We supply picking cells to machine shops where people still take loose parts out of bins by hand.
We need a collaborative bin picking arm with a 3D camera and a gripper, standing on a table beside the operators.

1. Volume: 6,000 a year.
2. Payload: 5 kg at the tool mount, counting camera, gripper and part. Parts weigh up to 2 kg, are up to 95 mm wide and lie at any angle.
3. Reach: 850 mm from the arm's centre, with bins all round it.
4. Joint speed: 180°/s. Base and wrist turn a whole turn either way, so the arm need not unwind between picks.
5. It returns to a taught point within 0.1 mm.
6. No fence. It must feel contact at the tool. If power fails while it holds a load at rest, no joint may sink more than 2°. A fitter must be able to free a joint by hand.
7. Mass with camera and gripper: at most 27 kg. Mounting footprint: at most 230 mm across; connections may overhang at the back.
8. The table has four M10 screws coming up from the cabinet on a 150 mm circle. Its back edge is 255 mm behind the arm's centre. The cabinet gives 48 V DC, 250 W on average.
9. Tool mount to ISO 9409-1-50-4-M6, with an 8-pin M8 socket.
10. Use our standard camera: about 156 x 118 x 56 mm, 1 kg, four M5 threads at 62 x 86 mm. Its 5 mm and 6 mm cables run unbroken to the cabinet.
11. Protection: IP54.
12. Factory cost without camera and gripper: at most €8,000.
13. We are robot builders who turn, mill and assemble; castings and mouldings are bought in. Fitters work with hand tools and do no shimming or matching. A faulty joint must be exchangeable on site.

The designer's answer:

**What hangs at the end of the arm**

Camera, gripper and their mounts come to about 2.4 kg. A 2 kg part makes 4.4 kg, with its centre about 137 mm ahead of the tool face. That load at full stretch sizes the shoulder. Parts at any angle need three directions of tilt as well as three of position.

**Six turning joints**

A four-axis SCARA cannot tilt to a part that leans on a bin wall. A gantry covering 850 mm all round needs a frame 1.7 m square over the operators' table. Six turning joints do the job from one small foot.

The upper arm is 425 mm and the forearm 392.2 mm. With the tool pointing straight down at 850 mm radius, the fingertips still reach from table level to about 200 mm above it.

**Two joint sizes, one layout**

One joint size throughout would save tooling, but a large joint weighs about 2.4 kg more than a small one. Three of them at the wrist, 0.85 m out, add 3 × 2.4 × 9.81 × 0.85 = 60 N m at the shoulder and take it past its 150 N m peak. So base, shoulder and elbow are 116 mm across and the wrists 77 mm, with the same order of parts inside.

Each joint has a frameless motor, a hollow 101:1 strain wave gear with crossed roller bearing, a brake and two encoders. At 180°/s the motor turns 30 × 101 = 3,030 rpm, within the 3,100 rpm of the large motor and 3,800 rpm of the small.

**What each axis needs and gets**

The large gear allows 108 N m on average and 150 N m peak; the small one 11 and 28 N m. The motors can give about 116 and 16 N m without end through the gears.

- Base: no weight to lift. The stretched arm's inertia is about 9 kg m², so 150 N m brings it to full speed in 0.2 s.
- Shoulder: the links, estimated at 8.1 kg at 0.21 m, 2.9 at 0.65, 1.4 at 0.82 and 1.7 at 0.87, ask 61 N m. The load's centre can stand 1.08 m out and adds 4.4 × 9.81 × 1.08 = 47 N m, so 108 in all. A full 5 kg makes it about 114.
- Elbow: about 48 N m.
- Wrist 1: the load's centre can stand about 265 mm off the axis, so 11.4 N m, and about 12.5 with the links beyond.
- Wrist 2: about 10.5 N m. Wrist 3: about 1 N m.

With a full 5 kg, shoulder, wrist 1 and wrist 2 can therefore pass the gears' average in the worst attitude, but not their peak. The cycle has to keep the average down.

An absolute 19-bit ring turns with each output. One step is 0.0007°, or 0.011 mm at 917 mm radius, so play in the gear does not hide from the controller.

**Catching a joint when power fails**

A disc brake strong enough to hold the output is heavy. Here a spring drives a 5 mm pin into the path of a thin spoked star on the motor shaft. The large star has two spokes, so the shaft goes at most half a turn less the width of pin and spoke: 168° / 101 = 1.7° at the joint. A pin that first lands on top of a spoke makes it up to 180° / 101 = 1.8°.

The star is squeezed between two lined washers and slips on a hard stop, which spares the gear. In a large joint it slips at 2 × 220 N × 0.35 × 13 mm × 101, about 200 N m; in a small one at about 37 N m. Both are above the loads. The pin ends in a knob that a fitter can pull with the cap off.

**Links and connections**

The upper arm is an extruded 86 × 3 mm tube of 6063-T6. At its bored mouth 150 N m gives 150,000 / 13,800 = 11 MPa. Turned 6061 ends are bonded in with a 0.1 mm glue line, and a spring pin in an inner rib clocks each one. The 68 mm forearm tube is made the same way.

Large joints meet in a V-clamp of two halves and two M5 screws. The same clamp section, 13.9 mm deep, inside a wrist's 38.5 mm radius would leave 24.6 mm, and the output screws' heads need 25. So wrists use six radial M3 screws. Rubber bands cover both kinds, and where a joint turns one lip runs on a PTFE ring.

The foot is a cone with 20 ribs under its deck. Its neck is about 5.4 mm thick and carries all the tilt.

**Processes for 6,000 arms**

Six housings an arm make 36,000 a year. Milling them from solid would spend the cost target on chips, so they are die-cast in A380, as are foot and encoder plates. That asks for draft, mostly 1 to 2°, and 0.5 mm of stock on machined faces. Gear, stator and rear bearing seats are bored in one setting, which removes the need to shim.

The elbow piece is the exception. Its cavity is about 100 mm wide behind a 76 mm mouth, so no metal core can be drawn, and it is sand-cast in A356. Caps are moulded in PC-ABS, and brake stars stamped from 42CrMo4 and hardened. Shafts, wire tubes, flanges and tool mount are turned.

Gears, motors, bearings, encoders, solenoids, camera, gripper and force sensor are bought.

**Where the camera looks from**

A camera on a mast sees one side of the ring of bins, and several cost more. On the wrist, one camera sees every bin, at the price of its weight. A 10 mm bracket sits between tool face and gripper, and an 8 mm shelf carries the camera beside the gripper.

The gripper opens 2 × 55 × sin 80° = 108 mm and presses with 100 N. A 2 kg part weighs 20 N. When the stretched arm gains full speed in 0.2 s, the load's centre reaches 3.4 m/s, and the part, about 1.16 m out, 3.64 m/s. The swing also pulls the part outward with 3.64² / 1.16 = 11.4 m/s², and it asks 2 × √(9.81² + 18.2² + 11.4²) = 47 N. Pressed with 40 N, a dry part on rubber pads, at a friction of 0.6, would be held with 48 N, but an oily one, at 0.2, with only 16 N, and would fall. With 100 N the oily one gets 40 N. The gripper is geared down for that, and its links swing through their 80° in 2.5 s. With a part in the grip the controller takes 0.4 s to gain or lose full speed, which asks only 2 × √(9.81² + 9.1² + 11.4²) = 35 N.

**Wires inside, camera cables outside**

Seven fine-stranded wires carry 48 V, bus and earth through a tube on each joint's axis. They are held only at the far ends, which leaves 128 mm free in a large joint and 98 mm in a small one. A whole turn twists them 2,800 and 3,700° per metre. AWG22 and AWG26 are taken to bear 2,990 and 3,950.

The small tube's bore is 7 mm, so the camera's 5 and 6 mm cables cannot pass beside the arm's own wires. They run outside in one conduit, clamped at the camera and at the cabinet, and slide through three rings. The spare length hangs behind the table edge, and its weight draws it back.

**Building and exchange**

Each joint is built as a unit on the bench: stator and rear bearing, rotor, gear, flange and wire tube from the output end, then brake, encoder plate and board from the cap end. The arm goes up from base plate and foot, with the wires plugged in at each joint. To exchange a joint, a fitter removes the caps, unplugs it, cuts its wire ties, rolls back the rubber bands and opens two clamps or rings of screws. The base joint's lower plug lies inside the foot, which must first come off the base plate.

**Check against the brief**

- Volume: served by dies, moulds and extrusions.
- Payload 5 kg: held within peak torque at full stretch, with 114 of 150 N m at the shoulder and 14 of 28 at wrist 1, to be worked out again with the friction brakes' weight. To be tested is the average torque over the real cycle.
- Parts of 2 kg and 95 mm: met by calculation, with 108 mm and, on oily parts, 40 N of grip against 35 N, as the controller takes 0.4 s to gain or lose full speed with a part. That leaves little in hand, so oily parts are to be tested. A hard stop from full speed asks 47 N or more, and could throw an oily part.
- Reach 850 mm: met; the tool face reaches about 917 mm.
- 180°/s: within the motors' ratings, but with only 2% in hand on the large ones, so to be tested under load.
- Whole turns: base and wrists turn ±360°. The inner wires should bear it, but with only about 6% in hand, so they and the conduit are to be tested. The conduit may snag or kink when several wrists are wound up together, and then the ranges must be narrowed in software. The elbow has no hard stop, and its links run free to ±165°. The controller brakes it in time to end at ±145°. At 165° wrist 1 would all but meet the shoulder, and could crush a hand, which needs 100 mm. At 145° its axis stays 248 mm from the shoulder's, which leaves over 110 mm to the shoulder and the base's cap, at some cost in reach close in.
- 0.1 mm: to be tested.
- Contact: to be tested. In a hard stop from full speed a 5 kg load alone asks 5 × √(9.81² + 17² + 10.7²) = 112 N, which would pass the range of a 50 N sensor. A touch of 50 N at the fingertips makes it 162 N, and 112 × 0.153 + 50 × 0.26 = 30 N m. So the tool's sensor reads to 300 N and 40 N m, though less finely. After a touch at full speed the stretched arm runs on 3.4 m/s × 0.2 s / 2 = 0.34 m sideways, and farther downward, where its weight takes up 108 of the 150 N m that brake it. So the controller keeps the tool to 0.25 m/s, from which it brakes within 0.25² / (2 × 17 × 42 / 150) = 0.007 m even downward. It goes faster only while a scanner in the cell reports nobody within reach, nor so near that they could step in before it has slowed or be hit by a thrown part, at a cost in cycle time whenever an operator stands close. The buyer must be asked who supplies the scanner.
- Sinking under 2°: missed at the shoulder at full stretch and at the elbow, and with a weak slip at the wrists. A spoke meets the pin within 1.8°, but the star then slips while it stops the falling arm. Without friction in the gear that makes 1.8 × 200 / (200 - 108) = 3.9° in all, and 2.4° with the elbow's 48 N m. At the weakest slip of 155 N m and a full 5 kg, the shoulder makes 1.8 × 155 / (155 - 114) = 6.8°. Wrist 1, with three spokes, a full 5 kg and its weakest slip of 29 N m, makes 1.2 × 29 / (29 - 14) = 2.3°; the real values are to be tested. Every joint needs a friction brake with a hand release on its motor shaft instead, where 1/101 of the torque is enough, at a cost in length and weight, for which the 27 kg leave 2.7 kg, or 0.45 kg a joint. Still to be worked out are its size, its place between rear bearing and encoders, the longer housings and the hand release. If it bites within 0.03 s, wrist 1, the quickest to fall, drops 9.81 / 0.265 × 0.03² / 2 rad = 0.95° before that and 0.95 × 37 / (37 - 14) = 1.5° in all; the stop from full speed must then be tested too. Hand release: met as drawn, by the knob on the pin, but open for the friction brake.
- Mass: 24.3 of 27 kg on estimate, as drawn. Whether friction brakes, longer housings and thicker ports fit into the rest is still to be worked out. Footprint: met, 204 of 230 mm, with plug and cable ring overhanging at the back.
- Table, tool mount, socket and camera: met, with four M10 threads on a 150 mm circle, ISO 9409-1-50-4-M6, an 8-pin M8 socket, M5 screws at 62 × 86 mm and unbroken cables.
- 250 W: about 200 W estimated for the arm, to be tested. The camera's own 24 V, at up to 3 A, could add 72 W and pass the limit, so the buyer must be asked whether the 250 W have to feed it too.
- IP54: to be tested.
- Cost: not costed; quotes must show before release whether it keeps to €8,000. Die-cast housings, shared joint layout and extruded tubes serve it.
- Hand tools and joint exchange: met by clamps, screws and plugs.

Four more weak spots remain. A crack in the notch at the foot's neck would drop the arm. With a 3.4 mm wall it would bear an estimated 63 MPa under 135 N m, against a fatigue limit of 72, which is a thin margin for a casting. At 5.4 mm the clamp pulls 5.1 instead of 4.1 mm off the wall's middle, and the notch bears about 63 × (3.4 / 5.4)² × 5.1 / 4.1 = 31 MPa, or 35 at the shoulder's peak of 150 N m. It still needs a fatigue test. The side ports of the large housings end in the same notch, in a wall of 3.3 mm. At the joints' peak of 150 N m it bears about 63 × 150 / 135 × (3.4 / 3.3)² = 74 MPa, which is past the limit. These ports must be cored 2 mm smaller in radius, which brings it to about 36 MPa, and tested likewise. So must the elbow piece, whose rim has this notch too and bears about 40 MPa in sand-cast A356. The camera's leads bend tighter behind their plugs than is usual. They do not move there, but the bend must be checked against the cables' limit for fixed laying, and the cable guide moved back if it is too tight.

**Not yet safe beside the operators**

The friction brakes, the thicker ports and the scanner called for above are not yet in the model that follows, and they hold up its release.

design.py (build123d, millimetres) builds the pieces and their assembly, and ends with product, the parts list, where each made piece names the folder of its shop programs. Its other words: bodies: what moves as one, the first standing still; joins: how the copies of a body hold; joints: a tree, each at 0 in the pose drawn; stops: copies that meet at the end of a range; loops: pins that close a linkage; couples: gears, screws, belts and cables; springs: their two ends; order: each copy with the way it comes from, and how far; show: about six seconds of the product at work; stands: false if it is held, hung or bolted down; mounted: what a wall, door or bench holds; edge: stands at a table's edge; yearly: how many are made in a year; spec: the ratings, loads, sizes and flows of such a product; drives: what moves each axis; tools: tool points with their payload; harnesses: wires and cables with their ends, holds and runs, cut to length. Part 1 of 4:

FILE: design.py
"""Six-axis collaborative arm, 5 kg and 850 mm, with a 3D camera and a two-finger gripper for bin picking."""

import math
from collections import defaultdict
from functools import cache
from types import SimpleNamespace as Sizes

from build123d import *


# ---------------------------------------------------------------- axes
SHOULDER_HEIGHT, UPPER_ARM, FOREARM = 192.5, 425, 392.2
WRIST_OFFSET, WRIST_STEP, TOOL_STEP = 133.3, 99.7, 99.6
UPPER_ARM_OFFSET = 138
WRIST_1_STRETCH = 25  # the first wrist housing is this much longer than the other two
FOREARM_OFFSET = WRIST_OFFSET - WRIST_STEP - WRIST_1_STRETCH
POSE = Sizes(base=17, shoulder=24, elbow=40, wrist_1=63, wrist_2=-1, wrist_3=0)
RATIO, JOINT_SPEED, TRAVEL = 101, 180, 360

# ---------------------------------------------------------------- joints
# A joint's origin is where its axis crosses that of its side port: the cap is at +z, the output at -z, the port at +x.
LARGE = Sizes(
    name="Large", r=58, wall=3, end=-63.2, out=-70, port_r=57, shoulder=62, port_face=69.2, port_bore=39.9, blend=6,
    rim=(14, 28, 62.5), top=74, crown=2, edge=10,  # rim: its height opposite the port, at the sides and over the port
    seat=-31, floor=4, boss=11.5, boss_r=4, boss_from=50.5, gear_r=55, gear_circle=51, gear_screws=12, screw=4, gear_screw=30,
    flex=3, outer_ring=-52, inner_ring=-45, spline=-61, spline_r=42.5, pitch_r=31.75, cam=-53, cam_bore=15,
    out_circle=37, out_screws=16, out_screw=12, out_seat=-64.4, front_bearing=-61,
    stator_r=35, stack=22, stack_top=-4, winding=4, stator_rim=2, stator_bore=25.5, rotor_bore=20, lead_window=15,
    roof=1, bearing=(12.5, 18.5, 7), hub_top=10, shaft_bore=8, neck=11.2, ring_bore=10, shaft_nut=24,
    tube=7, tube_stock=15.875, tube_wall=2.1, tube_pitch=0.75, tube_nut=17, tube_bearing=(7.5, 10.5, 4), board_hole=9.5, bundle=3.7, grip_rise=22, seal_r=10.5,
    star_root=14.7, star_tip=35.5, spokes=2, star_hub=(15.5, 68, 13), spoke_root=(15.4, 8.3, 5), spoke_waist=(29, 4, 20),  # radius, angle or width, fillet
    pin_circle=34, ring_r=20, plate=22, web=3.5, post_circle=49, plate_dowels=(270, 90), standoff=25, board_r=53, board_flat=43,
    tube_plug=(-35.5, 4), port_plug=(27, 28), motor_plug=(25.5, -29.5), brake_plug=(2, -42),
    preload_spring=(1, 0.45), brake_spring=(4, 0.3),  # wave springs: nested turns and their strip
    rated=108, peak=150)
SMALL = Sizes(
    name="Small", r=38.5, wall=2.5, end=-49.5, out=-58.2, port_r=37.5, shoulder=42, port_face=49.2, port_bore=31.2, blend=7,
    rim=(6, 22, 42), top=56, crown=2.5, edge=11,
    seat=-26, floor=3, boss=8, boss_r=3.5, boss_from=29, gear_r=35, gear_circle=32, gear_screws=6, screw=3, gear_screw=20,
    flex=2.5, outer_ring=-40, inner_ring=-38.5, spline=-49, spline_r=25, pitch_r=17.75, cam=-45, cam_bore=10,
    out_circle=22, out_screws=6, out_screw=12, out_seat=-54.8, front_bearing=-51,
    stator_r=25, stack=8, stack_top=-12.5, winding=4, stator_rim=1.6, stator_bore=17.5, rotor_bore=13, lead_window=10,
    roof=-6.5, bearing=(8.5, 13, 5), hub_top=0, shaft_bore=5.5, neck=7.8, ring_bore=7, shaft_nut=17,
    tube=4.5, tube_stock=10.2, tube_wall=1.6, tube_pitch=0.5, tube_nut=11, tube_bearing=(5, 7.5, 4), board_hole=7.2, bundle=2.8, grip_rise=15, seal_r=7,
    star_root=11.3, star_tip=24, spokes=3, star_hub=(11.2, 41, 6), spoke_root=(10.5, 6.4, 4), spoke_waist=(20, 2.9, 20),
    pin_circle=22.5, ring_r=16, plate=12, web=2.5, post_circle=31, plate_dowels=(275, 95), standoff=20, board_r=34.8, board_flat=26,
    tube_plug=(-23, 3), port_plug=(14.5, 18), motor_plug=(15, -16.5), brake_plug=(5, -28),
    preload_spring=(3, 0.21), brake_spring=(3, 0.15),
    rated=11, peak=28)
POSTS = (60, 180, 300)  # standoffs and cap screws, measured from the port
STOCK, SAND_STOCK, LEAD_IN = 0.5, 1.5, 0.4  # machining stock on die and sand castings; chamfer at seats and shaft ends
SLIP, PRESS, BEARING_FIT, BEARING_PLAY = 0.02, 0.015, 0.005, 0.012  # on the radius; PRESS and BEARING_FIT (k5) are on ground seats
PIN_TIGHT, PIN_FREE, PIN_FLOAT = -0.02, 0.03, 0.8  # the two ends of a dowel, on the diameter; its room along a slot
CORE_DRAFT, WALL_DRAFT, CAP_DRAFT = 2, 1.1, 1.5
CAP_WALL, CAP_GAP, CAP_RECESS, CAP_WASHER, BEAD, BEAD_HEIGHT, BEAD_DRAFT, BEAD_ROUND = 2.2, 0.4, 3.7, 0.5, 1.4, 5.6, 0.6, 1.5
PANEL_ANGLE, PANEL_WIDTH, PANEL_TOP, PANEL_RISE, END_CHAMFER = 135, 16, 39, 0.6, 0.6  # the raised field on a small cap; the bright edge of a housing
GASKET, GASKET_ROOM, GASKET_WIDTH, GASKET_RIB = 4, 3.2, 2.5, 1  # soft rubber, squeezed by a fifth under the rib; 0.4 either way leaves 10 to 30 per cent
SHEET, BOARD = 1.52, 1.6  # brake star; circuit boards
LOW_STANDOFF, STUD, POST_STUD = 10, 6, 10  # the studs that hold the encoder plate have over 2 d of thread in the casting
POST_R, POST_RISE, POST_SPOT, DOWEL_DROP = 3.2, 3.5, 8, 1  # the plate lies on three spot-faced posts; the two that carry its dowels end below it
RING_STRETCH, RING_PLAY, RING_SQUEEZE = 0.8, 0.2, 0.45  # a flat ring: on its radius, beside its body, and on each of its two lips
SLIDE_RING, SLIDE_COLLAR, SLIDE_WALL, SLIDE_PRESS = 0.8, 2.5, 1.2, 0.04  # the PTFE ring in the mouth of each housing, on which such a lip runs
LEAD_WINDOW, LEAD_ANGLE = 11, -22  # the way out of the stator's cup for the motor leads
PITCH = {2: 0.4, 2.5: 0.45, 3: 0.5, 4: 0.7, 5: 0.8, 6: 1, 8: 1.25, 10: 1.5}
CLEAR = {2: 2.4, 2.5: 2.7, 3: 3.4, 4: 4.5, 5: 5.5, 6: 6.6, 8: 8.5}

# Clamped connection of the large joints; depths count back from the face where the two rims meet
V_RIM, V_NECK, V_LAND, V_ROOT, V_DEPTH = 47, 43, 2.4, 3.4, 6
PILOT_R, PILOT, PILOT_RECESS = 41.2, 1.2, 1.4
DOWEL, DOWEL_LENGTH, DOWEL_CIRCLE, DOWEL_DEPTH, LUG_R = 4, 10, 36, 6, 3.7
CHEEK_DEPTH, CHEEK_RIB, CHEEK_RIBS = 32, 3, (-14, 14)
CLAMP_R, CLAMP_BORE, CLAMP_GROOVE, CLAMP_WIDTH, CLAMP_GAP = 57.7, 43.8, 47.4, 11, 1.2
CLAMP_SCREW_AT, CLAMP_SEAT, CLAMP_HEAD, CLAMP_THREAD, CLAMP_BEVEL = 52.2, 6, 8.8, 11, (2.5, 0.6)
# Screwed connection of the small joints; depths count back from the end of the lip
LIP_R, LIP_BORE, LIP, LIP_SEAT, LIP_SCREWS, LIP_SINK, SPIGOT_THREAD = 36.5, 32.5, 7.2, 7.7, 6, 5.9, 7
ROOT_SPIGOT, ROOT_GAP = 18, 0.04  # the forearm goes this much deeper into the elbow piece, and is bonded there: 1.8 MPa at 150 N m

# ---------------------------------------------------------------- stand, foot, links and tool mount
PLATE_R, PLATE, PLATE_BORE, ANCHOR_CIRCLE, ANCHOR = 102, 9.53, 45, 75, 10
EDGE_BREAK = 0.5
FOOT_R, FOOT_CIRCLE, FOOT_PAD, FOOT_POCKET, FOOT_WALL = 89, 75, 36, 5.5, 4  # four M6 on 150, drawn to 10 kN each; 450 N m of tilt asks 2.1 kN
FOOT_BORE, FOOT_RIBS, FOOT_RIB, FOOT_RIB_DEPTH = 37, 20, 3.5, (6, 30)  # the neck's bore; ribs from neck to cone: their number, width, and depth at each end
FOOT_HEIGHT = SHOULDER_HEIGHT + LARGE.out
FOOT_PIN, FOOT_PIN_CIRCLE, FOOT_PIN_DEPTH = 8, 79, 8
INLET_Z, INLET_FACE, INLET_PAD_FROM, INLET_THREAD, INLET_SPOT = 60, 76, 36, 16, 21
UPPER_TUBE_R, UPPER_TUBE_WALL, UPPER_END, UPPER_LAP = 43, 3, 34, 25
FORE_TUBE_R, FORE_TUBE_WALL, FORE_END, FORE_LAP, FORE_END_BORE = 34, 2.5, 22, 22, 26
TUBE_SEAT, GLUE_GAP, LAP_ROOM, LAP_WALL = 0.4, 0.1, 0.5, 4.8  # each mouth of a tube is bored out by TUBE_SEAT, and LAP_ROOM deeper than the lap
TUBE_RIB, TUBE_PIN, TUBE_PIN_LENGTH, TUBE_PIN_DEPTH = 5, 2.5, 12, 7  # a spring pin between each lap and the tube's rib clocks the end and earths the tube
ELBOW_FACE = UPPER_ARM_OFFSET - FOREARM_OFFSET + LARGE.out
ELBOW_SHOULDER, ELBOW_WALL = 82, 4.5
# Sections round the elbow piece's bend: inner point (x, z), outer point (x, z), half width
ELBOW_ROWS = [((57, ELBOW_FACE - V_DEPTH), (-57, ELBOW_FACE - V_DEPTH), 57), ((57.4, 49.5), (-53, 28), 55.5), ((58.8, 45.5), (-40, 3), 52.5), ((61.5, 42), (-18, -19), 48),
              ((66, 39.5), (12, -32), 43), ((73, 38), (46, -37), 39), ((ELBOW_SHOULDER, 37.5), (ELBOW_SHOULDER, -37.5), 37.5)]
# The tool mount's origin is the middle of the tool face, ISO 9409-1-50-4-M6
TOOL_SPIGOT_R, TOOL_SPIGOT, TOOL_FLANGE, TOOL_CIRCLE, TOOL_RECESS_R, TOOL_RECESS, TOOL_PIN = 31.5, 6.5, 11, 25, 15.75, 6, 6
TOOL_LIP = -TOOL_STEP - SMALL.out - LIP_SEAT
SENSOR_R, SENSOR, SENSOR_GAP, SENSOR_HUB_R, SENSOR_HUB_CIRCLE, SENSOR_RIM_CIRCLE = 33, 8, 0.5, 22.8, 19.5, 28.2
SENSOR_BACK = -TOOL_FLANGE - SENSOR_GAP - SENSOR
LEDGE_R, LEDGE, TOOL_BOARD_R, TOOL_BOARD_POST, TOOL_BOARD_CIRCLE = 24.8, 3.5, 24, 4, 20
SENSOR_LEAD_ANGLE, SENSOR_PILOT_R, SENSOR_PILOT, SENSOR_DOWEL, SENSOR_DOWEL_DEPTH, SENSOR_DOWEL_ANGLE = -45, 12, 1.5, 3, 4, -20
SENSOR_SEAL, SENSOR_SEAL_ROOM, SENSOR_SEAL_RADII = 3, 2, (33.1, 36.2)  # soft foam, squeezed by a third; the sensor is zeroed with it
SOCKET_Z, SOCKET_FLAT, SOCKET_FLAT_WIDTH = -31, 34.5, 12
COLLAR_R, COLLAR_CHAMFER, COLLAR_GROOVES, COLLAR_GROOVE = 40, 1, (-38, -34, -30), (2, 1)  # the rear wall of each groove; its width and depth

# ---------------------------------------------------------------- brake, encoders and wire tube; heights count from the top of the bearing hub
STAR_LEVEL, SPOKE_TIP, FRICTION_WASHER, SHAFT_PITCH, NUT = 1.7, 2.3, 1, 0.75, 2.4
SHAFT_SEAL, SEAL_PRESS, SEAL_BITE = 3, 0.04, 0.2  # the lip seal between rotor shaft and wire tube: its width, and its interference outside and at the lip
WAVES, WAVE, WAVE_FREE, WAVE_BITE = 3, 2, 4, 0.1  # wave springs: fitted and free height, and how far one is drawn into what it presses
RING_LEVEL, RING, RING_GAP, HEAD, HEAD_LENGTH, HEAD_WIDTH, HEAD_REACH, HEAD_SCREWS, HEAD_ANGLE = 6.2, 2, 0.4, 3.4, 13, 15, 8, (4.5, 5), 120
SOLENOID, SOLENOID_SEAT, SOLENOID_FOOT, SOLENOID_SCREWS, SOLENOID_LEADS, BRAKE_ANGLE = (11, 17, 20), 3, 1.2, 11.2, 6.6, 240
PIN, PIN_LEVEL, PIN_STEM, BRAKE_STROKE, ARMATURE, ARMATURE_AT, KNOB = 5, 4.1, 3, 3, (7, 6), 5, (8, 10)
SPRING_D, SPRING_WIRE, SPRING_FITTED = 4.4, 0.3, 7  # eight coils, 13 long when free
PLATE_PAD, PLATE_HUB, GUIDE_BOSS_R, PLATE_RIB, PLATE_DRAFT, HEAD_SPOT = 0.5, 3, 4.8, (5.6, 2.5), 3, 20
HEAT_BLOCK, HEAT_BLOCK_RISE, GAP_PAD = (31.2, -13, 20, 15), 7.4, 2  # under a large joint's transistors: x, y, length, width
TIE_POST_R, TIE_POST_OUT, TIE_POST_RISE, TIE_ANGLE = 1.5, 2.9, 5, 8  # beside the board's flat edge
NOTCH_WIDTH, NOTCH_FROM, WRIST_PLUG = 10, 12.5, (-31, 23.5)
# Pins of the plugs; where a net stands twice, two contacts and two wires share its current
TRUNK, PHASES, BRAKE_COIL = ("+48V", "+48V", "GND", "GND", "BUS_A", "BUS_B", "PE"), ("U", "V", "W"), ("+12V_SAFE", "BRAKE")
MOTOR_PINS = {"Large": ("U", "U", "V", "V", "W", "W"), "Small": PHASES}
MOTOR_ENCODER, SPI_SENSOR = ("+3V3", "GND", "ENC_A", "ENC_B", "ENC_Z"), ("+3V3", "GND", "CS", "SCK", "MISO", "MOSI")
TOOL_PINS = ("TOOL_A", "TOOL_B", "DI1", "DI0", "+24V", "DO1", "DO0", "GND")

# ---------------------------------------------------------------- camera, gripper and conduit, in the tool mount's frame: the camera is at +x
BRACKET, BRACKET_TOP, BRACKET_PILOT, SHELF, SHELF_WIDTH, SHELF_LENGTH, SHELF_SCREWS = 10, 42, 3, 8, 100, 88, (-26, 0, 26)
SHELF_DOWELS, TOOL_PIN_LENGTH = (-17, 17), 20  # the tool pin stands in the flange and clocks bracket and coupling in a slot of each
# Shelf, camera, top plate and guide are drawn lying flat: their x is the tool's z, and their z points away from the tool's axis
TAB_END, TAB_SIDE, TAB_ROUND = -36, 3, 32  # the shelf's rounded tab behind the camera, which carries the guide
CAMERA_WIDTH, CAMERA_LENGTH, CAMERA_HEIGHT, CAMERA_BACK = 156, 118, 56, -12
CAMERA_FLANK, CAMERA_UNDERCUT, CAMERA_EDGE = ((72, 16), (80.5, 18)), (9, 26), 4  # half width and round below and above; the slope under the plugs; the round of all edges
CAMERA_BROW = [(14, 82, 0), (-1, 44, 40), (5, 20, 40)]  # the front from a corner to its hollow middle: set-back, y, round
CHANNEL_WIDTH, CHANNEL_DEPTH, CHANNEL_SCOOP, CHANNEL_STEP = 66, 7, 20, (-4, 11)  # the cooling channel along the top: its depth at the front; place and depth of the step behind
CAMERA_VENT, CAMERA_VENTS, CAMERA_VENT_PITCH = (12, 12, 2.5), 5, 5  # air slots in a rear corner
CAMERA_EYES, CAMERA_EYE, CAMERA_EYE_SINK, GLASS = (-52, 52), 28, 12, 2  # windows of lens and projector
CAMERA_HOLES = [(x, y) for x in (18, 80) for y in (-43, 43)]
CAMERA_PLUGS, CAMERA_PLUG_HEIGHT, CAMERA_PLUG_TURN = {"power": Sizes(y=37, d=19, rise=9), "data": Sizes(y=61, d=23, rise=18)}, 39, 60
TOP_PLATE, TOP_PLATE_X, TOP_PLATE_LENGTH, TOP_PLATE_WIDTH, TOP_PLATE_PLAY = 3.18, 44, 76, 100, 0.2
TOP_WAIST, TOP_RECESS, TOP_SCREWS = 42, (36, 47), (62, 86)  # the length of each recess at the waist and where it has flared
TOP_WINDOWS = [(TOP_PLATE_X + x, 0, 17, 13) for x in (-19.5, 19.5)]  # x, y, length, width
TOP_HOLES, TOP_HOLE = [(TOP_PLATE_X + 28 * side, 17 * side) for side in (-1, 1)], 3.5
GUIDE_AT, GUIDE_LEAN, GUIDE_TURN, GUIDE_R, GUIDE_LENGTH, GUIDE_FOOT, GUIDE_SCREW = (-35, -9, 22), 45, -15, 13, 12, 3, 16  # the middle of its ring; its screw stands this far before it
COUPLING, GRIPPER_HEAD_Z, GRIPPER_HEAD_R, GRIPPER_THICK = 14, 145, 27, 36
OUTER_PIVOT, INNER_PIVOT, LINK, LINK_WIDTH, LINK_THICK, LINK_PIN = (19, 153), (5.5, 161.5), 55, 9, 8, 4  # (y, z)
LINK_ANGLE, LINK_OPEN, FINGER, PAD = 28, 80, 28, 2
CONDUIT, CONDUIT_BORE, STRAP, STRAP_THICK, HOLDER_RISE = 19, 14, 14, 1.5, 25
GLIDE_BORE, GLIDE_R, GLIDE_LENGTH = 25, 18.5, 24  # the rings through which the conduit slides
STAND_RING, STAND_RING_LENGTH, STAND_RING_AT, STAND_RING_TURN = 82, 44, (95.5, 110), 82  # its height; radius and angle on the base plate; the way it points
STAND_SCREW, STAND_SINK, STAND_THREAD = 20, 11.2, 12  # the countersunk M5 that holds its stem from below: length, head, thread in the stem
UP = (Align.CENTER, Align.CENTER, Align.MIN)
DOWN = (Align.CENTER, Align.CENTER, Align.MAX)


# ================================================================ sketches and features that many pieces share
def lean(length, degrees):
    return length * math.tan(math.radians(degrees))


def polar(radius, degrees, z=0.0):
    return (radius * math.cos(math.radians(degrees)), radius * math.sin(math.radians(degrees)), z)


def spaced(count, start=0.0):
    return [start + k * 360 / count for k in range(count)]


def section(points, plane=Plane.XZ):
    """A closed outline; on the default plane its points are (radius, z)."""
    clockwise = sum(a[0] * b[1] - b[0] * a[1] for a, b in zip(points, [*points[1:], points[0]])) < 0
    with BuildSketch(plane) as outline:
        Polygon(*(points[::-1] if clockwise else points), align=None)
    return outline.sketch


def port_section(points):
    """The same about the x axis: points are (radius, x)."""
    return section([(x, r) for r, x in points])


def band(inner, outer, low, high):
    return [(inner, low), (outer, low), (outer, high), (inner, high)]


def facing(at, way):
    """A place whose z points along way."""
    return Plane(origin=at, z_dir=way).location


def bolt_circle(radius, angles, z, way=1):
    return [facing(polar(radius, a, z), (0, 0, way)) for a in angles]


def radial_places(radius, z):
    return [facing(polar(radius, a, z), polar(1, a)) for a in spaced(LIP_SCREWS, 30)]


def port_places(radius, x):
    return [Rot(0, 90, 0) * at for at in radial_places(radius, x)]


def drill(places, d, depth):
    """Holes that go down from each place, in the part being built."""
    with Locations(*places):
        Cylinder(d / 2, depth, align=DOWN, mode=Mode.SUBTRACT)


def tap(places, size, depth):
    """Blind threads, drilled three pitches deeper."""
    drill(places, size, depth)
    drill(places, size - PITCH[size], depth + 3 * PITCH[size])


def ream(places, d, depth):
    """Blind reamed holes; the drill goes a little deeper than the reamer."""
    pilot = round(d) - 0.2
    drill(places, d, depth)
    drill(places, pilot, depth + 0.5)
    with Locations(*[at * Pos(0, 0, -depth - 0.5) for at in places]):
        Cone(0, pilot / 2, 0.3 * pilot, align=DOWN, mode=Mode.SUBTRACT)


def pin_slot(place, d):
    """A slot that holds a dowel across the x of its place, and leaves it free along it."""
    with BuildSketch(Plane(place)) as slot:
        SlotCenterToCenter(PIN_FLOAT, d + PIN_FREE)
    return slot.sketch


def dowel_slot(z):
    """The pilot centres a clamped connection; its one dowel only clocks it."""
    return pin_slot(Rot(0, 0, DOWELS[0]) * Pos(DOWEL_CIRCLE, 0, z), DOWEL)


def countersink_lip(places, run_out=0):
    drill(places, CLEAR[3], LIP_R - LIP_BORE + 0.5)
    with Locations(*[at * Pos(0, 0, run_out) for at in places]):
        Cone(0, LIP_SINK / 2 + run_out, LIP_SINK / 2 + run_out, align=DOWN, mode=Mode.SUBTRACT)


def v_rim(face, way):
    """The rim that a clamp grips, from its face back to the neck; way points into the piece."""
    return [(V_RIM, face), (V_RIM, face + way * V_LAND), (V_NECK, face + way * V_ROOT), (V_NECK, face + way * V_DEPTH)]


def pilot_rim(face):
    """A rim with the pilot that centres its mate, from the bore outward."""
    top, r = face + PILOT, PILOT_R - SLIP
    return [(DOWEL_CIRCLE - 5, top), (r - LEAD_IN, top), (r, top - LEAD_IN), (r, face), *v_rim(face, -1)]


def pilot_rim_waste(face):
    return [*pilot_rim(face), (FOOT_R, face - V_DEPTH), (FOOT_R, face + 10), (DOWEL_CIRCLE - 5, face + 10)]


def lip(end, seat=LIP_SEAT):
    """The lip of a screwed connection, from the floor of its seat round to its shoulder."""
    return [(LIP_BORE, end - seat), (LIP_BORE, end - LEAD_IN), (LIP_BORE + LEAD_IN, end), (LIP_R, end), (LIP_R, end - LIP)]


def lip_waste(end, seat=LIP_SEAT):
    return [(25, end - seat), *lip(end, seat), (45, end - LIP), (45, end + 10), (25, end + 10)]


def over_rim(j, lift=0.0, reach=30):
    """Side view of all that lies above a housing's rim, which sweeps up toward the port."""
    low, mid, high = (z + lift for z in j.rim)
    x = j.r + 2
    with BuildSketch(Plane.XZ) as side:
        with BuildLine():
            ThreePointArc((-x, low), (0, mid), (x, high + 1.5))
            Polyline((x, high + 1.5), (x + reach, high + 1.5), (x + reach, j.top + reach), (-x - reach, j.top + reach), (-x - reach, low), (-x, low))
        make_face()
    return side.sketch


# ================================================================ joint housings
def port_neck(j):
    neck, mouth = (V_RIM if j is LARGE else LIP_R) + STOCK, j.port_face + STOCK
    return [(0, j.shoulder), (neck + 0.1, j.shoulder), (neck - 0.2, mouth), (0, mouth)]


@cache
def _housing_skin(name, stretch):
    j = LARGE if name == LARGE.name else SMALL
    with BuildPart() as skin:
        with Locations(Rot(0, 0, 180)):
            Cylinder(j.r, 4 * j.r + 2 * stretch)
        with Locations(Rot(0, 90, 0)):
            Cylinder(j.port_r, 2 * j.r, align=UP)
        fillet([e for e in skin.edges() if e.geom_type not in (GeomType.LINE, GeomType.CIRCLE)], j.blend)
        split(bisect_by=Plane.YZ.offset(j.shoulder + STOCK), keep=Keep.BOTTOM)
        split(bisect_by=Plane.XY.offset(j.end - stretch - STOCK), keep=Keep.TOP)
        revolve(port_section(port_neck(j)), Axis.X)
        extrude(over_rim(j, reach=100), 2 * j.r, both=True, mode=Mode.SUBTRACT)
    return skin.part


def housing_skin(j, stretch=0):
    """Two barrels with a blend between them, as cast."""
    return _housing_skin(j.name, stretch)


def housing_bore(j):
    """Gear seat, stator seat and rear bearing seat, turned in one setting from the output end."""
    ball, winding = j.bearing[1] + BEARING_PLAY, j.stator_r - j.stator_rim + 0.6
    return [(j.gear_r + LEAD_IN, j.end), (j.gear_r, j.end + LEAD_IN), (j.gear_r, j.seat), (j.stator_r + LEAD_IN, j.seat), (j.stator_r, j.seat + LEAD_IN),
            (j.stator_r, j.stack_top), (winding, j.stack_top), (winding, j.roof), (ball + LEAD_IN, j.roof), (ball, j.roof + LEAD_IN),
            (ball, j.roof + j.bearing[2]), (ball - 1.5, j.roof + j.bearing[2]), (ball - 1.5, j.hub_top)]


def gear_room(j, stretch=0):
    """The cored room for gear and motor."""
    steps = [(j.gear_r, j.seat - STOCK), (j.stator_r, j.stack_top - STOCK), (j.stator_r - j.stator_rim + 0.6, j.roof - STOCK),
             (j.bearing[1], j.roof + j.bearing[2] - STOCK), (j.bearing[1] - 1.5, j.hub_top)]
    points, z = [(0, j.end - STOCK)], j.end - STOCK
    for r, top in steps:
        points += [(r - STOCK, z), (r - STOCK - lean(top - z, WALL_DRAFT), top)]
        z = top
    with BuildPart() as room:
        revolve(section([(r, z - stretch) for r, z in [*points, (0, j.hub_top)]]), Axis.Z)
    return room.part


def inner_wall(j, z):
    return j.r - j.wall + 0.3 - lean(j.rim[2] - z, WALL_DRAFT)


def radial_slots(j, start, angles, z, width):
    """Ribs or notches that reach in from a joint's wall."""
    with BuildSketch(Plane.XY.offset(z)) as slots:
        with Locations(*[Rot(0, 0, a) * Pos((start + j.r) / 2, 0) for a in angles]):
            SlotCenterToCenter(j.r - start, width)
    return slots.sketch


def cap_room(j, stretch=0):
    """The cored room round the stator's cup, with screw bosses, five posts and a window for the motor leads."""
    floor, roof, hub = j.seat + j.floor - stretch, j.roof + j.wall - stretch, j.hub_top - stretch
    cup, boss = j.stator_r + j.wall - 0.5, j.bearing[1] + j.wall
    post = j.plate - stretch
    web, lug = min(post - POST_RISE, j.rim[0] - 1), post - DOWEL_DROP
    with BuildPart() as room:
        revolve(section([(0, hub), (boss, hub), (boss + 0.5, roof), (cup - 1, roof), (cup, roof - 1), (cup + lean(roof - floor, CORE_DRAFT), floor),
                         (inner_wall(j, floor), floor), (inner_wall(j, j.top), j.top), (0, j.top)]), Axis.Z)
        extrude(radial_slots(j, j.boss_from, [a for a in spaced(j.gear_screws) if a not in POSTS + j.plate_dowels], floor, 2 * j.boss_r + 1), j.boss, taper=3, mode=Mode.SUBTRACT)
        extrude(radial_slots(j, min(j.boss_from, j.post_circle), POSTS, floor, 2 * (j.boss_r + lean(web - floor, WALL_DRAFT))), web - floor, taper=WALL_DRAFT, mode=Mode.SUBTRACT)
        with Locations(*[polar(j.post_circle, a, web) for a in POSTS]):
            Cone(j.boss_r - 0.1, POST_R, post + STOCK - web, align=UP, mode=Mode.SUBTRACT)
        extrude(radial_slots(j, j.post_circle, j.plate_dowels, floor, 2 * (LUG_R + lean(lug - floor, WALL_DRAFT))), lug - floor, taper=WALL_DRAFT, mode=Mode.SUBTRACT)
        extrude(radial_slots(j, cup, j.plate_dowels, floor, j.wall + 3), roof - 1.5 - floor, taper=WALL_DRAFT, mode=Mode.SUBTRACT)
        with BuildSketch(Plane.XY.offset(roof + 0.5)):
            with Locations(Rot(0, 0, LEAD_ANGLE) * Pos(j.stator_r - 0.5, 0)):
                RectangleRounded(LEAD_WINDOW, j.lead_window, 1.5)
        extrude(amount=j.stack_top - stretch - roof - 1.2, taper=3)
        add(gear_room(j, stretch), mode=Mode.SUBTRACT)
    return room.part


def cheek_pockets(j):
    """Blind pockets behind the clamp core out the cheeks of a large port."""
    mouth, inner, outer, draft = j.shoulder + STOCK, V_RIM + STOCK + 0.3, j.port_r - 2.2, lean(CHEEK_DEPTH, CAP_DRAFT)
    floor, rib = mouth - CHEEK_DEPTH, CHEEK_RIB / 2
    with BuildPart() as pockets:
        revolve(port_section([(inner, mouth), (inner + draft, floor), (outer - draft, floor), (outer, mouth)]), Axis.X)
        for y in CHEEK_RIBS:
            extrude(section([(mouth, y - rib), (mouth, y + rib), (floor, y + rib + draft), (floor, y - rib - draft)], Plane.XY), j.r, both=True, mode=Mode.SUBTRACT)
        Cylinder(j.r, 4 * j.r, mode=Mode.SUBTRACT)
    return pockets.part


def port_room(j, stretch=0):
    """The cored side port; a large one has a dowel lug."""
    mouth, floor = j.port_face + STOCK, j.seat + j.floor + j.boss + 1 - stretch
    with BuildPart() as room:
        revolve(port_section([(0, 0), (j.port_bore - lean(mouth, CORE_DRAFT), 0), (j.port_bore, mouth), (0, mouth)]), Axis.X)
        if j is LARGE:
            root = j.r - 2 * j.wall
            draft = lean(mouth - root, CORE_DRAFT)
            with BuildSketch(Plane.YZ.offset(root)):
                with Locations((0, DOWEL_CIRCLE)):
                    Circle(LUG_R + draft)
                    Rectangle(DOWEL + 2 * draft, 2 * LUG_R, align=(Align.CENTER, Align.MIN))
            extrude(amount=mouth - root, taper=CORE_DRAFT, mode=Mode.SUBTRACT)
        revolve(section([(0, -2 * j.r), (j.r, -2 * j.r), (j.r, floor - 0.5), (inner_wall(j, floor), floor), (inner_wall(j, j.top), j.top), (0, j.top)]), Axis.Z, mode=Mode.SUBTRACT)
        if j is LARGE:
            add(cheek_pockets(j))
    return room.part


def end_chamfer(j):
    return [(j.r - END_CHAMFER, j.end), (j.r + 0.2, j.end + END_CHAMFER + 0.2)]


def gear_thread(j):
    return j.outer_ring + j.gear_screw - j.seat + 1.2


def post_thread(j):
    return POST_STUD - j.web + 1


def housing(j, stretch=0):
    with BuildPart() as case:
        add(housing_skin(j, stretch))
        if j.plate - stretch > j.rim[0]:  # the post opposite the port stands above the rim
            with Locations((-j.post_circle, 0, j.plate)):
                Cylinder(3.9, 13, align=DOWN)
        for room in (cap_room, port_room):
            add(room(j, stretch), mode=Mode.SUBTRACT)
        waste = [(0, j.end - 2), (j.r + 3, j.end - 2), *end_chamfer(j)[::-1], *housing_bore(j), (0, j.hub_top)]
        revolve(section([(r, z - stretch) for r, z in waste]), Axis.Z, mode=Mode.SUBTRACT)
        tap(bolt_circle(j.gear_circle, spaced(j.gear_screws), j.seat - stretch, -1), j.screw, gear_thread(j))
        drill(bolt_circle(j.post_circle, POSTS, j.plate - stretch + STOCK), POST_SPOT, STOCK)
        tap(bolt_circle(j.post_circle, POSTS, j.plate - stretch), 3, post_thread(j))
        ream(bolt_circle(j.post_circle, j.plate_dowels, j.plate - stretch - DOWEL_DROP), DOWEL + PIN_TIGHT, DOWEL_DEPTH)
        if j is LARGE:
            revolve(port_section(pilot_rim_waste(j.port_face - PILOT)), Axis.X, mode=Mode.SUBTRACT)
            ream([facing((j.port_face, 0, DOWEL_CIRCLE), (1, 0, 0))], DOWEL + PIN_TIGHT, DOWEL_DEPTH)
        else:
            revolve(port_section(lip_waste(j.port_face)), Axis.X, mode=Mode.SUBTRACT)
            countersink_lip(port_places(LIP_R, j.port_face - LIP / 2))
    return case.part


@cache
def make_large_housing():
    return housing(LARGE)


@cache
def make_small_housing():
    return housing(SMALL)


@cache
def make_long_housing():
    return housing(SMALL, WRIST_1_STRETCH)


# ================================================================ caps, gaskets and rings
def board_level(j):
    return j.plate + j.web + LOW_STANDOFF


def cap_seat(j):
    return board_level(j) + BOARD + j.standoff


def dome(j, inset):
    """Half section of a cap, inset from its outside."""
    low, shoulder = j.rim[0] - 2, j.top - j.crown - inset
    r = j.r + 0.4 - inset
    corner = (r - lean(shoulder - low, CAP_DRAFT), shoulder)
    with BuildSketch(Plane.XZ) as half:
        with BuildLine():
            Polyline((5, j.top - inset), (0, j.top - inset), (0, low), (r, low), corner)
            TangentArc((5, j.top - inset), corner, tangent=(1, 0))
        make_face()
        fillet(half.vertices().sort_by_distance((*corner, 0))[0], j.edge - inset)
    return half.sketch


def skirt(j, inset):
    low, r = j.rim[0] - 2, j.r + 0.6 + BEAD - inset
    return section([(0, low), (r, low), (r - lean(j.top - low, BEAD_DRAFT), j.top), (0, j.top)], Plane.YZ)


def cap_panel(j):
    half = PANEL_WIDTH / 2
    foot = half + lean(PANEL_TOP, CAP_DRAFT)
    with BuildPart() as panel:
        revolve(dome(j, -PANEL_RISE), Axis.Z)
        extrude(section([(-foot, 0), (foot, 0), (half, PANEL_TOP), (-half, PANEL_TOP)], Plane.YZ.rotated((0, 0, PANEL_ANGLE))), 2 * j.r, mode=Mode.INTERSECT)
    return panel.part


def cap_skin(j):
    seat = cap_seat(j) + CAP_WALL
    with BuildPart() as skin:
        revolve(skirt(j, 0), Axis.Z)
        extrude(over_rim(j, CAP_GAP + BEAD_HEIGHT), 2 * j.r, both=True, mode=Mode.SUBTRACT)  # the bead follows the rim
        fillet([e for e in skin.edges() if e.geom_type not in (GeomType.LINE, GeomType.CIRCLE)], BEAD_ROUND)
        revolve(dome(j, 0), Axis.Z)
        if j is SMALL:
            add(cap_panel(j))
        extrude(radial_slots(j, j.post_circle, POSTS, j.top, 2 * (CAP_RECESS + lean(j.top - seat, CAP_DRAFT))), seat - j.top, taper=CAP_DRAFT, mode=Mode.SUBTRACT)  # the screws sit in open notches
    return skin.part


def cap_inside(j):
    seat = cap_seat(j)
    with BuildPart() as room:
        revolve(skirt(j, BEAD), Axis.Z)
        extrude(over_rim(j, GASKET + 0.3), 2 * j.r, both=True, mode=Mode.SUBTRACT)  # the gasket lies in a rebate behind the bead
        with BuildPart(mode=Mode.SUBTRACT):  # the rib that presses into it
            revolve(section(band(j.r - 1.6, j.r - 1.6 + GASKET_RIB, 0, j.top)), Axis.Z)
            extrude(over_rim(j, GASKET_ROOM), 2 * j.r, both=True, mode=Mode.INTERSECT)
        revolve(dome(j, CAP_WALL), Axis.Z)
        with BuildSketch(Plane.XY.offset(j.top)):
            with Locations(*[Rot(0, 0, a) * Pos(j.post_circle + 4, 0) for a in POSTS]):
                SlotCenterToCenter(8, 2 * CAP_RECESS + 3.8)
        extrude(amount=seat - j.top, taper=CAP_DRAFT, mode=Mode.SUBTRACT)
        with Locations(*[polar(j.post_circle, a, seat) for a in POSTS]):
            Cylinder(CLEAR[3] / 2, CAP_WALL, align=UP)
    return room.part


def cap(j):
    with BuildPart() as lid:
        add(cap_skin(j))
        add(cap_inside(j), mode=Mode.SUBTRACT)
        extrude(over_rim(j, CAP_GAP), 2 * j.r, both=True, mode=Mode.INTERSECT)
    return lid.part


def gasket(j):
    with BuildPart() as seal:
        revolve(skirt(j, BEAD + SLIP), Axis.Z)  # the cap's bead centres it
        Cylinder(j.r - GASKET_WIDTH, j.top, align=UP, mode=Mode.SUBTRACT)
        extrude(over_rim(j), 2 * j.r, both=True, mode=Mode.INTERSECT)
        extrude(over_rim(j, GASKET), 2 * j.r, both=True, mode=Mode.SUBTRACT)  # at its free height
    return seal.part


def flat_ring(outer, side, lip_outline):
    """A band with a sealing lip on each side; the lip's outline runs from the bore outward."""
    upper = [*lip_outline, (outer, side)]
    with BuildPart() as ring:
        revolve(section([*upper, *[(r, -z) for r, z in upper[::-1]]]), Axis.Z)
        fillet(ring.edges().filter_by(GeomType.CIRCLE).sort_by(SortBy.RADIUS)[-2:], 0.6)
    return ring.part


def slide_ring_outside(j):
    """From the collar that is pressed into the housing to the flange that lies on its end face."""
    collar, rim = j.gear_r + SLIDE_PRESS, j.r - END_CHAMFER
    return [(collar - LEAD_IN, SLIDE_COLLAR), (collar, SLIDE_COLLAR - LEAD_IN), (collar, 0), (rim, 0), (rim, -SLIDE_RING)]


def slide_ring(j):
    bore = j.gear_r - SLIDE_WALL
    with BuildPart() as ring:
        revolve(section([*slide_ring_outside(j), (bore, -SLIDE_RING), (bore, SLIDE_COLLAR)]), Axis.Z)
    return ring.part


@cache
def make_large_cap():
    return cap(LARGE)


@cache
def make_small_cap():
    return cap(SMALL)


@cache
def make_large_gasket():
    return gasket(LARGE)


@cache
def make_small_gasket():
    return gasket(SMALL)


@cache
def make_large_flat_ring():
    bore, side, tip = CLAMP_R - RING_STRETCH, V_DEPTH - RING_PLAY, V_DEPTH + RING_SQUEEZE  # its lips reach in over the clamp's bevels
    return flat_ring(CLAMP_R + 1.2, side, [(bore, side - 0.7), (bore - 1.3, tip - 0.4), (bore - 1.1, tip), (bore + 0.4, side)])


@cache
def make_small_flat_ring():
    bore, side, tip = LIP_R - RING_STRETCH, (LIP - RING_PLAY) / 2, (LIP + RING_PLAY) / 2 + RING_SQUEEZE  # its lips go out with the bore as it is stretched on
    return flat_ring(SMALL.r, side, [(bore, side), (bore + 0.3, tip), (bore + 0.7, tip), (bore + 1, side)])


@cache
def make_slide_ring():
    return slide_ring(SMALL)


@cache
def make_wear_ring():
    return slide_ring(LARGE)


def clamp_groove():
    """Half of the groove's section, on the flanks of the two rims."""
    flank = lambda r: V_LAND + (V_RIM - r) * (V_ROOT - V_LAND) / (V_RIM - V_NECK)
    return [(CLAMP_GROOVE, flank(CLAMP_GROOVE)), (CLAMP_BORE, flank(CLAMP_BORE)), (CLAMP_BORE, CLAMP_WIDTH / 2)]


def clamp_bevel():
    return [(CLAMP_R - CLAMP_BEVEL[0], CLAMP_WIDTH / 2), (CLAMP_R, CLAMP_WIDTH / 2 - CLAMP_BEVEL[1])]


@cache
def make_clamp_half():
    upper = [*clamp_groove(), *clamp_bevel()]
    with BuildPart() as half:
        revolve(section([*upper, *[(r, -z) for r, z in upper[::-1]]]), Axis.Z, 180)
        split(bisect_by=Plane.XZ.offset(-CLAMP_GAP / 2), keep=Keep.BOTTOM)
        with BuildSketch(Plane.XZ.offset(-CLAMP_SEAT)):  # the room for the screw's head, open to the outside
            with Locations((CLAMP_SCREW_AT + 4, 0)):
                SlotCenterToCenter(8, CLAMP_HEAD)
        extrude(amount=-CLAMP_R, mode=Mode.SUBTRACT)
        drill([facing((CLAMP_SCREW_AT, CLAMP_SEAT, 0), (0, 1, 0))], CLEAR[5], CLAMP_SEAT)
        tap([facing((-CLAMP_SCREW_AT, CLAMP_GAP / 2, 0), (0, -1, 0))], 5, CLAMP_THREAD)
    return half.part


# ================================================================ stand and foot
FOOT_BOLTS, FOOT_PINS, DOWELS, ANCHORS = spaced(4, 45), (0, 180), (180,), spaced(4, 22.5)
FOOT_POSTS, FOOT_POST_CIRCLE, FOOT_POST_Z, FOOT_POST_THREAD, FOOT_PLUG_X = (45, 80, 135, 225), 49, 76, 9, -56  # for two earth lugs and two wire clips
AT_STAND_SCREW = facing(polar(*STAND_RING_AT), (0, 0, -1))


def foot_slot():
    return pin_slot(Pos(-FOOT_PIN_CIRCLE, 0, 0), FOOT_PIN)


@cache
def make_base_plate():
    with BuildPart() as plate:
        revolve(section(band(PLATE_BORE, PLATE_R, 0, PLATE)), Axis.Z)
        chamfer(plate.faces().sort_by(Axis.Z)[-1].edges(), EDGE_BREAK)
        drill(bolt_circle(FOOT_CIRCLE, FOOT_BOLTS, PLATE), 6, PLATE)
        with Locations(AT_STAND_SCREW):
            CounterSinkHole(CLEAR[5] / 2, STAND_SINK / 2, PLATE, counter_sink_angle=90)
        drill(bolt_circle(ANCHOR_CIRCLE, ANCHORS, PLATE), ANCHOR, PLATE)  # threads for four M10 that come up from inside the cabinet
        drill(bolt_circle(FOOT_PIN_CIRCLE, FOOT_PINS, PLATE), FOOT_PIN + PIN_TIGHT, PLATE)
    return plate.part


def foot_skin():
    shoulder, top = FOOT_HEIGHT - V_DEPTH + STOCK, FOOT_HEIGHT + PILOT + STOCK
    with BuildPart() as skin:
        revolve(section([(0, -STOCK), (FOOT_R, -STOCK), (LARGE.r - 0.5, shoulder), (V_RIM + STOCK, shoulder), (V_RIM + 0.3, top), (0, top)]), Axis.Z)
        with Locations(*bolt_circle(FOOT_CIRCLE, FOOT_BOLTS, FOOT_PAD)):  # round pockets, which open as ovals in the cone
            Cone(FOOT_POCKET, FOOT_POCKET + lean(shoulder - FOOT_PAD, 0.7), shoulder - FOOT_PAD, align=UP, mode=Mode.SUBTRACT)
        with BuildSketch(Plane.XY.offset(INLET_PAD_FROM)):  # pad for the arm cable's socket
            with Locations((0, INLET_FACE - 8.6)):
                RectangleRounded(28, 20, 3)
        extrude(amount=INLET_Z + 14 - INLET_PAD_FROM, taper=1)
    return skin.part


def foot_ribs(deck, mouth):
    """Ribs under the deck take the arm's tilt from the neck into the cone; one runs through each post."""
    between = [a for a in spaced(FOOT_RIBS, FOOT_POSTS[0]) if min(abs(a - post) for post in FOOT_POSTS) > 180 / FOOT_RIBS]
    (near, far), end = FOOT_RIB_DEPTH, LARGE.r + 2 * FOOT_WALL
    with BuildPart() as ribs:
        with BuildSketch(Plane.XY.offset(deck)):
            with Locations(*[Rot(0, 0, a) * Pos((mouth + end) / 2, 0) for a in (*FOOT_POSTS, *between)]):
                Rectangle(end - mouth + 4, FOOT_RIB)
        extrude(amount=-far, taper=CORE_DRAFT)
        revolve(section([(mouth, deck), (mouth + 0.5, deck - near), (end, deck - far), (end, deck)]), Axis.Z, mode=Mode.INTERSECT)
    return ribs.part

def foot_inside():
    deck, top, mouth = FOOT_HEIGHT - V_DEPTH - FOOT_WALL, FOOT_HEIGHT + PILOT + STOCK, FOOT_BORE + 0.9
    with BuildPart() as room:
        revolve(section([(0, -STOCK), (FOOT_R - FOOT_WALL, -STOCK), (LARGE.r - FOOT_WALL, deck), (mouth, deck), (FOOT_BORE, top), (0, top)]), Axis.Z)
        with BuildSketch(Plane.XY.offset(deck)):
            with Locations(*[Rot(0, 0, a) * Pos(FOOT_CIRCLE + 8, 0) for a in FOOT_BOLTS]):
                SlotCenterToCenter(16, 2 * (FOOT_POCKET + FOOT_WALL + 1.5))
        extrude(amount=-deck - STOCK, taper=WALL_DRAFT, mode=Mode.SUBTRACT)
        for a in FOOT_BOLTS:  # the pillar under each bolt is cored
            for circle, z, r in ((FOOT_CIRCLE + 2.5, -STOCK, 7), (FOOT_CIRCLE, FOOT_PAD - 6, 3.5)):
                with BuildSketch(Plane(Rot(0, 0, a) * Pos(circle, 0, z))):
                    Circle(r)
            loft()
        with BuildSketch(Plane.XY.offset(deck)):
            with Locations(*[Rot(0, 0, a) * Pos(FOOT_PIN_CIRCLE + 4, 0) for a in FOOT_PINS]):
                SlotCenterToCenter(8, FOOT_PIN + 6)
        extrude(amount=-deck - STOCK, taper=0.7, mode=Mode.SUBTRACT)
        with Locations(*[polar(FOOT_PIN_CIRCLE, a, -STOCK) for a in FOOT_PINS]):
            Cone(3.7, 1.5, 25, align=UP)
        with BuildSketch(Plane.XY.offset(top)):
            with Locations(*[Rot(0, 0, a) * Pos(DOWEL_CIRCLE + 3, 0) for a in DOWELS]):
                SlotCenterToCenter(6, 2 * LUG_R + 0.6)
        extrude(amount=deck - top, taper=CORE_DRAFT, mode=Mode.SUBTRACT)
        with BuildSketch(Plane.XY.offset(INLET_PAD_FROM)):
            with Locations((0, INLET_FACE - 15)):
                RectangleRounded(21, 20, 1.5)
        extrude(amount=INLET_Z + 10.5 - INLET_PAD_FROM, taper=1.5)
        with BuildSketch(Plane.XY.offset(deck)):
            with Locations(*[Rot(0, 0, a) * Pos(FOOT_POST_CIRCLE + 2, 0) for a in FOOT_POSTS]):
                SlotCenterToCenter(4, 9.6)
                Rectangle(20, 5, align=(Align.MIN, Align.CENTER))
        extrude(amount=FOOT_POST_Z - deck, taper=1.5, mode=Mode.SUBTRACT)
        add(foot_ribs(deck, mouth), mode=Mode.SUBTRACT)
    return room.part


@cache
def make_foot():
    with BuildPart() as foot:
        add(foot_skin())
        add(foot_inside(), mode=Mode.SUBTRACT)
        split(bisect_by=Plane.XY, keep=Keep.TOP)
        revolve(section(pilot_rim_waste(FOOT_HEIGHT)), Axis.Z, mode=Mode.SUBTRACT)
        drill(bolt_circle(FOOT_CIRCLE, FOOT_BOLTS, FOOT_PAD), CLEAR[6], FOOT_PAD)
        drill(bolt_circle(FOOT_PIN_CIRCLE, FOOT_PINS, 0, -1), FOOT_PIN + PIN_FREE, FOOT_PIN_DEPTH + 1)
        with Locations(*[polar(FOOT_PIN_CIRCLE, a, FOOT_PIN_DEPTH + 1) for a in FOOT_PINS]):
            Cone((FOOT_PIN + PIN_FREE) / 2, 0, 0.3 * FOOT_PIN, align=UP, mode=Mode.SUBTRACT)
        extrude(foot_slot(), FOOT_PIN_DEPTH + 1, mode=Mode.SUBTRACT)
        tap(bolt_circle(FOOT_POST_CIRCLE, FOOT_POSTS, FOOT_POST_Z, -1), 4, FOOT_POST_THREAD)
        ream(bolt_circle(DOWEL_CIRCLE, DOWELS, FOOT_HEIGHT + PILOT), DOWEL + PIN_TIGHT, DOWEL_DEPTH)
        drill([facing((0, INLET_FACE, INLET_Z), (0, -1, 0))], INLET_SPOT, 3)
        drill([facing((0, INLET_FACE, INLET_Z), (0, 1, 0))], INLET_THREAD, 8)
    return foot.part


# ================================================================ upper arm, elbow piece and forearm
UPPER_FROM = LARGE.port_face - PILOT
UPPER_TUBE = UPPER_ARM - 2 * (UPPER_FROM + UPPER_END)
FORE_FROM, FORE_TO = ELBOW_SHOULDER + LIP - LIP_SEAT, FOREARM - SMALL.port_face + LIP_SEAT
FORE_TUBE = FORE_TO - FORE_FROM - 2 * FORE_END
UPPER_SEAT, FORE_SEAT = UPPER_TUBE_R - UPPER_TUBE_WALL + TUBE_SEAT, FORE_TUBE_R - FORE_TUBE_WALL + TUBE_SEAT


def tube_pin_place(seat, z, way=1):
    return facing((seat - GLUE_GAP - LAP_WALL / 2, 0, z), (0, 0, way))


def tube_pin_holes(seat, lap, length):
    return [tube_pin_place(seat, lap + LAP_ROOM, -1), tube_pin_place(seat, length - lap - LAP_ROOM)]


def link_tube(r, seat, lap, length):
    bore = seat - TUBE_SEAT
    with BuildPart() as tube:
        with BuildSketch():
            Circle(r)
            Circle(bore, mode=Mode.SUBTRACT)
            with Locations((bore - TUBE_RIB, 0)):
                Rectangle(TUBE_RIB + 1, TUBE_RIB, align=(Align.MIN, Align.CENTER))
        extrude(amount=length)
        mouths = [facing((0, 0, 0), (0, 0, -1)), Pos(0, 0, length)]
        drill(mouths, 2 * seat, lap + LAP_ROOM)
        with Locations(*mouths):
            Cone(seat, seat + LEAD_IN, LEAD_IN, align=DOWN, mode=Mode.SUBTRACT)
        drill(tube_pin_holes(seat, lap, length), TUBE_PIN, TUBE_PIN_DEPTH)
    return tube.part


def upper_end_outside():
    lap, tip = UPPER_SEAT - GLUE_GAP, UPPER_END + UPPER_LAP
    return [*v_rim(0, 1), (LARGE.port_r, V_DEPTH), (LARGE.port_r, V_DEPTH + 3), (UPPER_TUBE_R + 1, UPPER_END - 7), (UPPER_TUBE_R, UPPER_END - 3), (UPPER_TUBE_R, UPPER_END),
            (lap, UPPER_END), (lap, tip - 1), (lap - 0.5, tip)]


def upper_end_inside():
    bore = UPPER_SEAT - GLUE_GAP - LAP_WALL
    return [(PILOT_R + LEAD_IN, 0), (PILOT_R, LEAD_IN), (PILOT_R, PILOT_RECESS), (31.5, PILOT_RECESS), (31.5, 9), (bore, 14), (bore, UPPER_END + UPPER_LAP)]


@cache
def make_upper_tube_end():
    with BuildPart() as end:
        revolve(section(upper_end_outside() + upper_end_inside()[::-1]), Axis.Z)
        extrude(dowel_slot(PILOT_RECESS), DOWEL_DEPTH - 1.5, mode=Mode.SUBTRACT)
        drill([tube_pin_place(UPPER_SEAT, UPPER_END + UPPER_LAP)], TUBE_PIN, TUBE_PIN_DEPTH)
    return end.part


@cache
def make_upper_tube():
    return link_tube(UPPER_TUBE_R, UPPER_SEAT, UPPER_LAP, UPPER_TUBE)


def forearm_end_outside(longer):
    spigot, collar = LIP_BORE - (ROOT_GAP if longer else SLIP), LIP_SEAT + RING_PLAY
    lap, tip = FORE_SEAT - GLUE_GAP, FORE_END + FORE_LAP
    return [(spigot - LEAD_IN, -longer), (spigot, LEAD_IN - longer), (spigot, collar), (SMALL.port_r, collar), (SMALL.port_r, collar + 4), (FORE_TUBE_R, FORE_END - 2), (FORE_TUBE_R, FORE_END),
            (lap, FORE_END), (lap, tip - 1), (lap - 0.5, tip)]


def forearm_end_inside(longer):
    bore = FORE_SEAT - GLUE_GAP - LAP_WALL
    return [(FORE_END_BORE + 1, -longer), (FORE_END_BORE, 1 - longer), (FORE_END_BORE, 9), (bore, 13), (bore, FORE_END + FORE_LAP)]


def forearm_end(longer):
    with BuildPart() as end:
        revolve(section(forearm_end_outside(longer) + forearm_end_inside(longer)[::-1]), Axis.Z)
        drill(radial_places(LIP_BORE, LIP_SEAT - LIP / 2), 3, LIP_BORE - FORE_END_BORE + 1)
        drill([tube_pin_place(FORE_SEAT, FORE_END + FORE_LAP)], TUBE_PIN, TUBE_PIN_DEPTH)
    return end.part


@cache
def make_forearm_tube_end():
    return forearm_end(0)


@cache
def make_forearm_root():
    return forearm_end(ROOT_SPIGOT)


@cache
def make_forearm_tube():
    return link_tube(FORE_TUBE_R, FORE_SEAT, FORE_LAP, FORE_TUBE)


def elbow_sections(inset):
    faces = []
    for inner, outer, half_width in ELBOW_ROWS:
        a, b = Vector(inner[0], 0, inner[1]), Vector(outer[0], 0, outer[1])
        with BuildSketch(Plane((a + b) / 2, x_dir=a - b, z_dir=(a - b).cross(Vector(0, 1, 0)))) as oval:
            Ellipse(max((a - b).length / 2, half_width) - inset, half_width - inset)
        faces.append(oval.sketch.face())
    return faces


@cache
def elbow_skin():
    with BuildPart() as skin:
        loft(elbow_sections(0))
        shoulder = ELBOW_FACE - V_DEPTH
        revolve(section([(0, shoulder), (LARGE.port_r - 0.3, shoulder), (LARGE.port_r - 0.3, shoulder + SAND_STOCK), (V_RIM + SAND_STOCK, shoulder + SAND_STOCK + 1.5),
                         (V_RIM + SAND_STOCK, ELBOW_FACE + PILOT + 0.5), (0, ELBOW_FACE + PILOT + 7)]), Axis.Z)
        revolve(port_section([(0, ELBOW_SHOULDER), (SMALL.port_r - 0.1, ELBOW_SHOULDER), (SMALL.port_r - 0.1, ELBOW_SHOULDER + LIP + SAND_STOCK), (0, ELBOW_SHOULDER + LIP + SAND_STOCK + 3)]), Axis.X)
    return skin.part


@cache
def elbow_inside():
    deck, seat, print_length = ELBOW_FACE - V_DEPTH - ELBOW_WALL, ELBOW_SHOULDER - ROOT_SPIGOT - ELBOW_WALL, 25
    with BuildPart() as room:
        loft(elbow_sections(ELBOW_WALL))
        split(bisect_by=Plane.XY.offset(deck), keep=Keep.BOTTOM)
        split(bisect_by=Plane.YZ.offset(seat), keep=Keep.BOTTOM)
        with BuildSketch(Plane.XY.offset(deck)):
            Circle(LARGE.port_bore - 2)
            with Locations(*[Rot(0, 0, a) * Pos(DOWEL_CIRCLE + 3, 0) for a in DOWELS]):
                SlotCenterToCenter(6, 2 * LUG_R + 1, mode=Mode.SUBTRACT)
        extrude(amount=ELBOW_FACE + print_length - deck)
        revolve(port_section(band(0, LIP_BORE - 2, seat - 1, ELBOW_SHOULDER + LIP + print_length)), Axis.X)
    return room.part


@cache
def make_elbow_piece():
    """Used as cast, with a yield of 85 MPa: the neck of its rim bears 40 MPa at 150 N m."""
    with BuildPart() as elbow:
        add(elbow_skin())
        add(elbow_inside(), mode=Mode.SUBTRACT)
        revolve(section(pilot_rim_waste(ELBOW_FACE)), Axis.Z, mode=Mode.SUBTRACT)
        revolve(port_section(lip_waste(ELBOW_SHOULDER + LIP, LIP_SEAT + ROOT_SPIGOT)), Axis.X, mode=Mode.SUBTRACT)
        ream(bolt_circle(DOWEL_CIRCLE, DOWELS, ELBOW_FACE + PILOT), DOWEL + PIN_TIGHT, DOWEL_DEPTH)
        countersink_lip(port_places(LIP_R, ELBOW_SHOULDER + LIP / 2))
    return elbow.part


# ================================================================ tool mount
TOOL_BOLTS, HUB_SCREWS, RIM_SCREWS, TOOL_BOARD_SCREWS = spaced(4, 45), spaced(4, 22.5), spaced(4, 45), (90, 270)


def tool_body_outline():
    """From the ledge's bore backward, round the outside, and in again at the sensor's seat."""
    front, back, seal, seal_r = -TOOL_FLANGE - SENSOR_GAP, SENSOR_BACK - LEDGE, -TOOL_FLANGE - SENSOR_SEAL_ROOM, SENSOR_SEAL_RADII[1] + 0.1
    return [(LEDGE_R, back), (SMALL.port_bore, back), (SMALL.port_bore, TOOL_LIP + LIP_SEAT), *[(r, TOOL_LIP - z) for r, z in lip(0)],
            (SMALL.port_r, TOOL_LIP + LIP), (COLLAR_R, TOOL_LIP + LIP + COLLAR_R - SMALL.port_r), (COLLAR_R, front - COLLAR_CHAMFER), (COLLAR_R - COLLAR_CHAMFER, front),
            (seal_r, front), (seal_r, seal), (SENSOR_R + LEAD_IN, seal), (SENSOR_R, seal - LEAD_IN), (SENSOR_R, SENSOR_BACK), (LEDGE_R, SENSOR_BACK)]
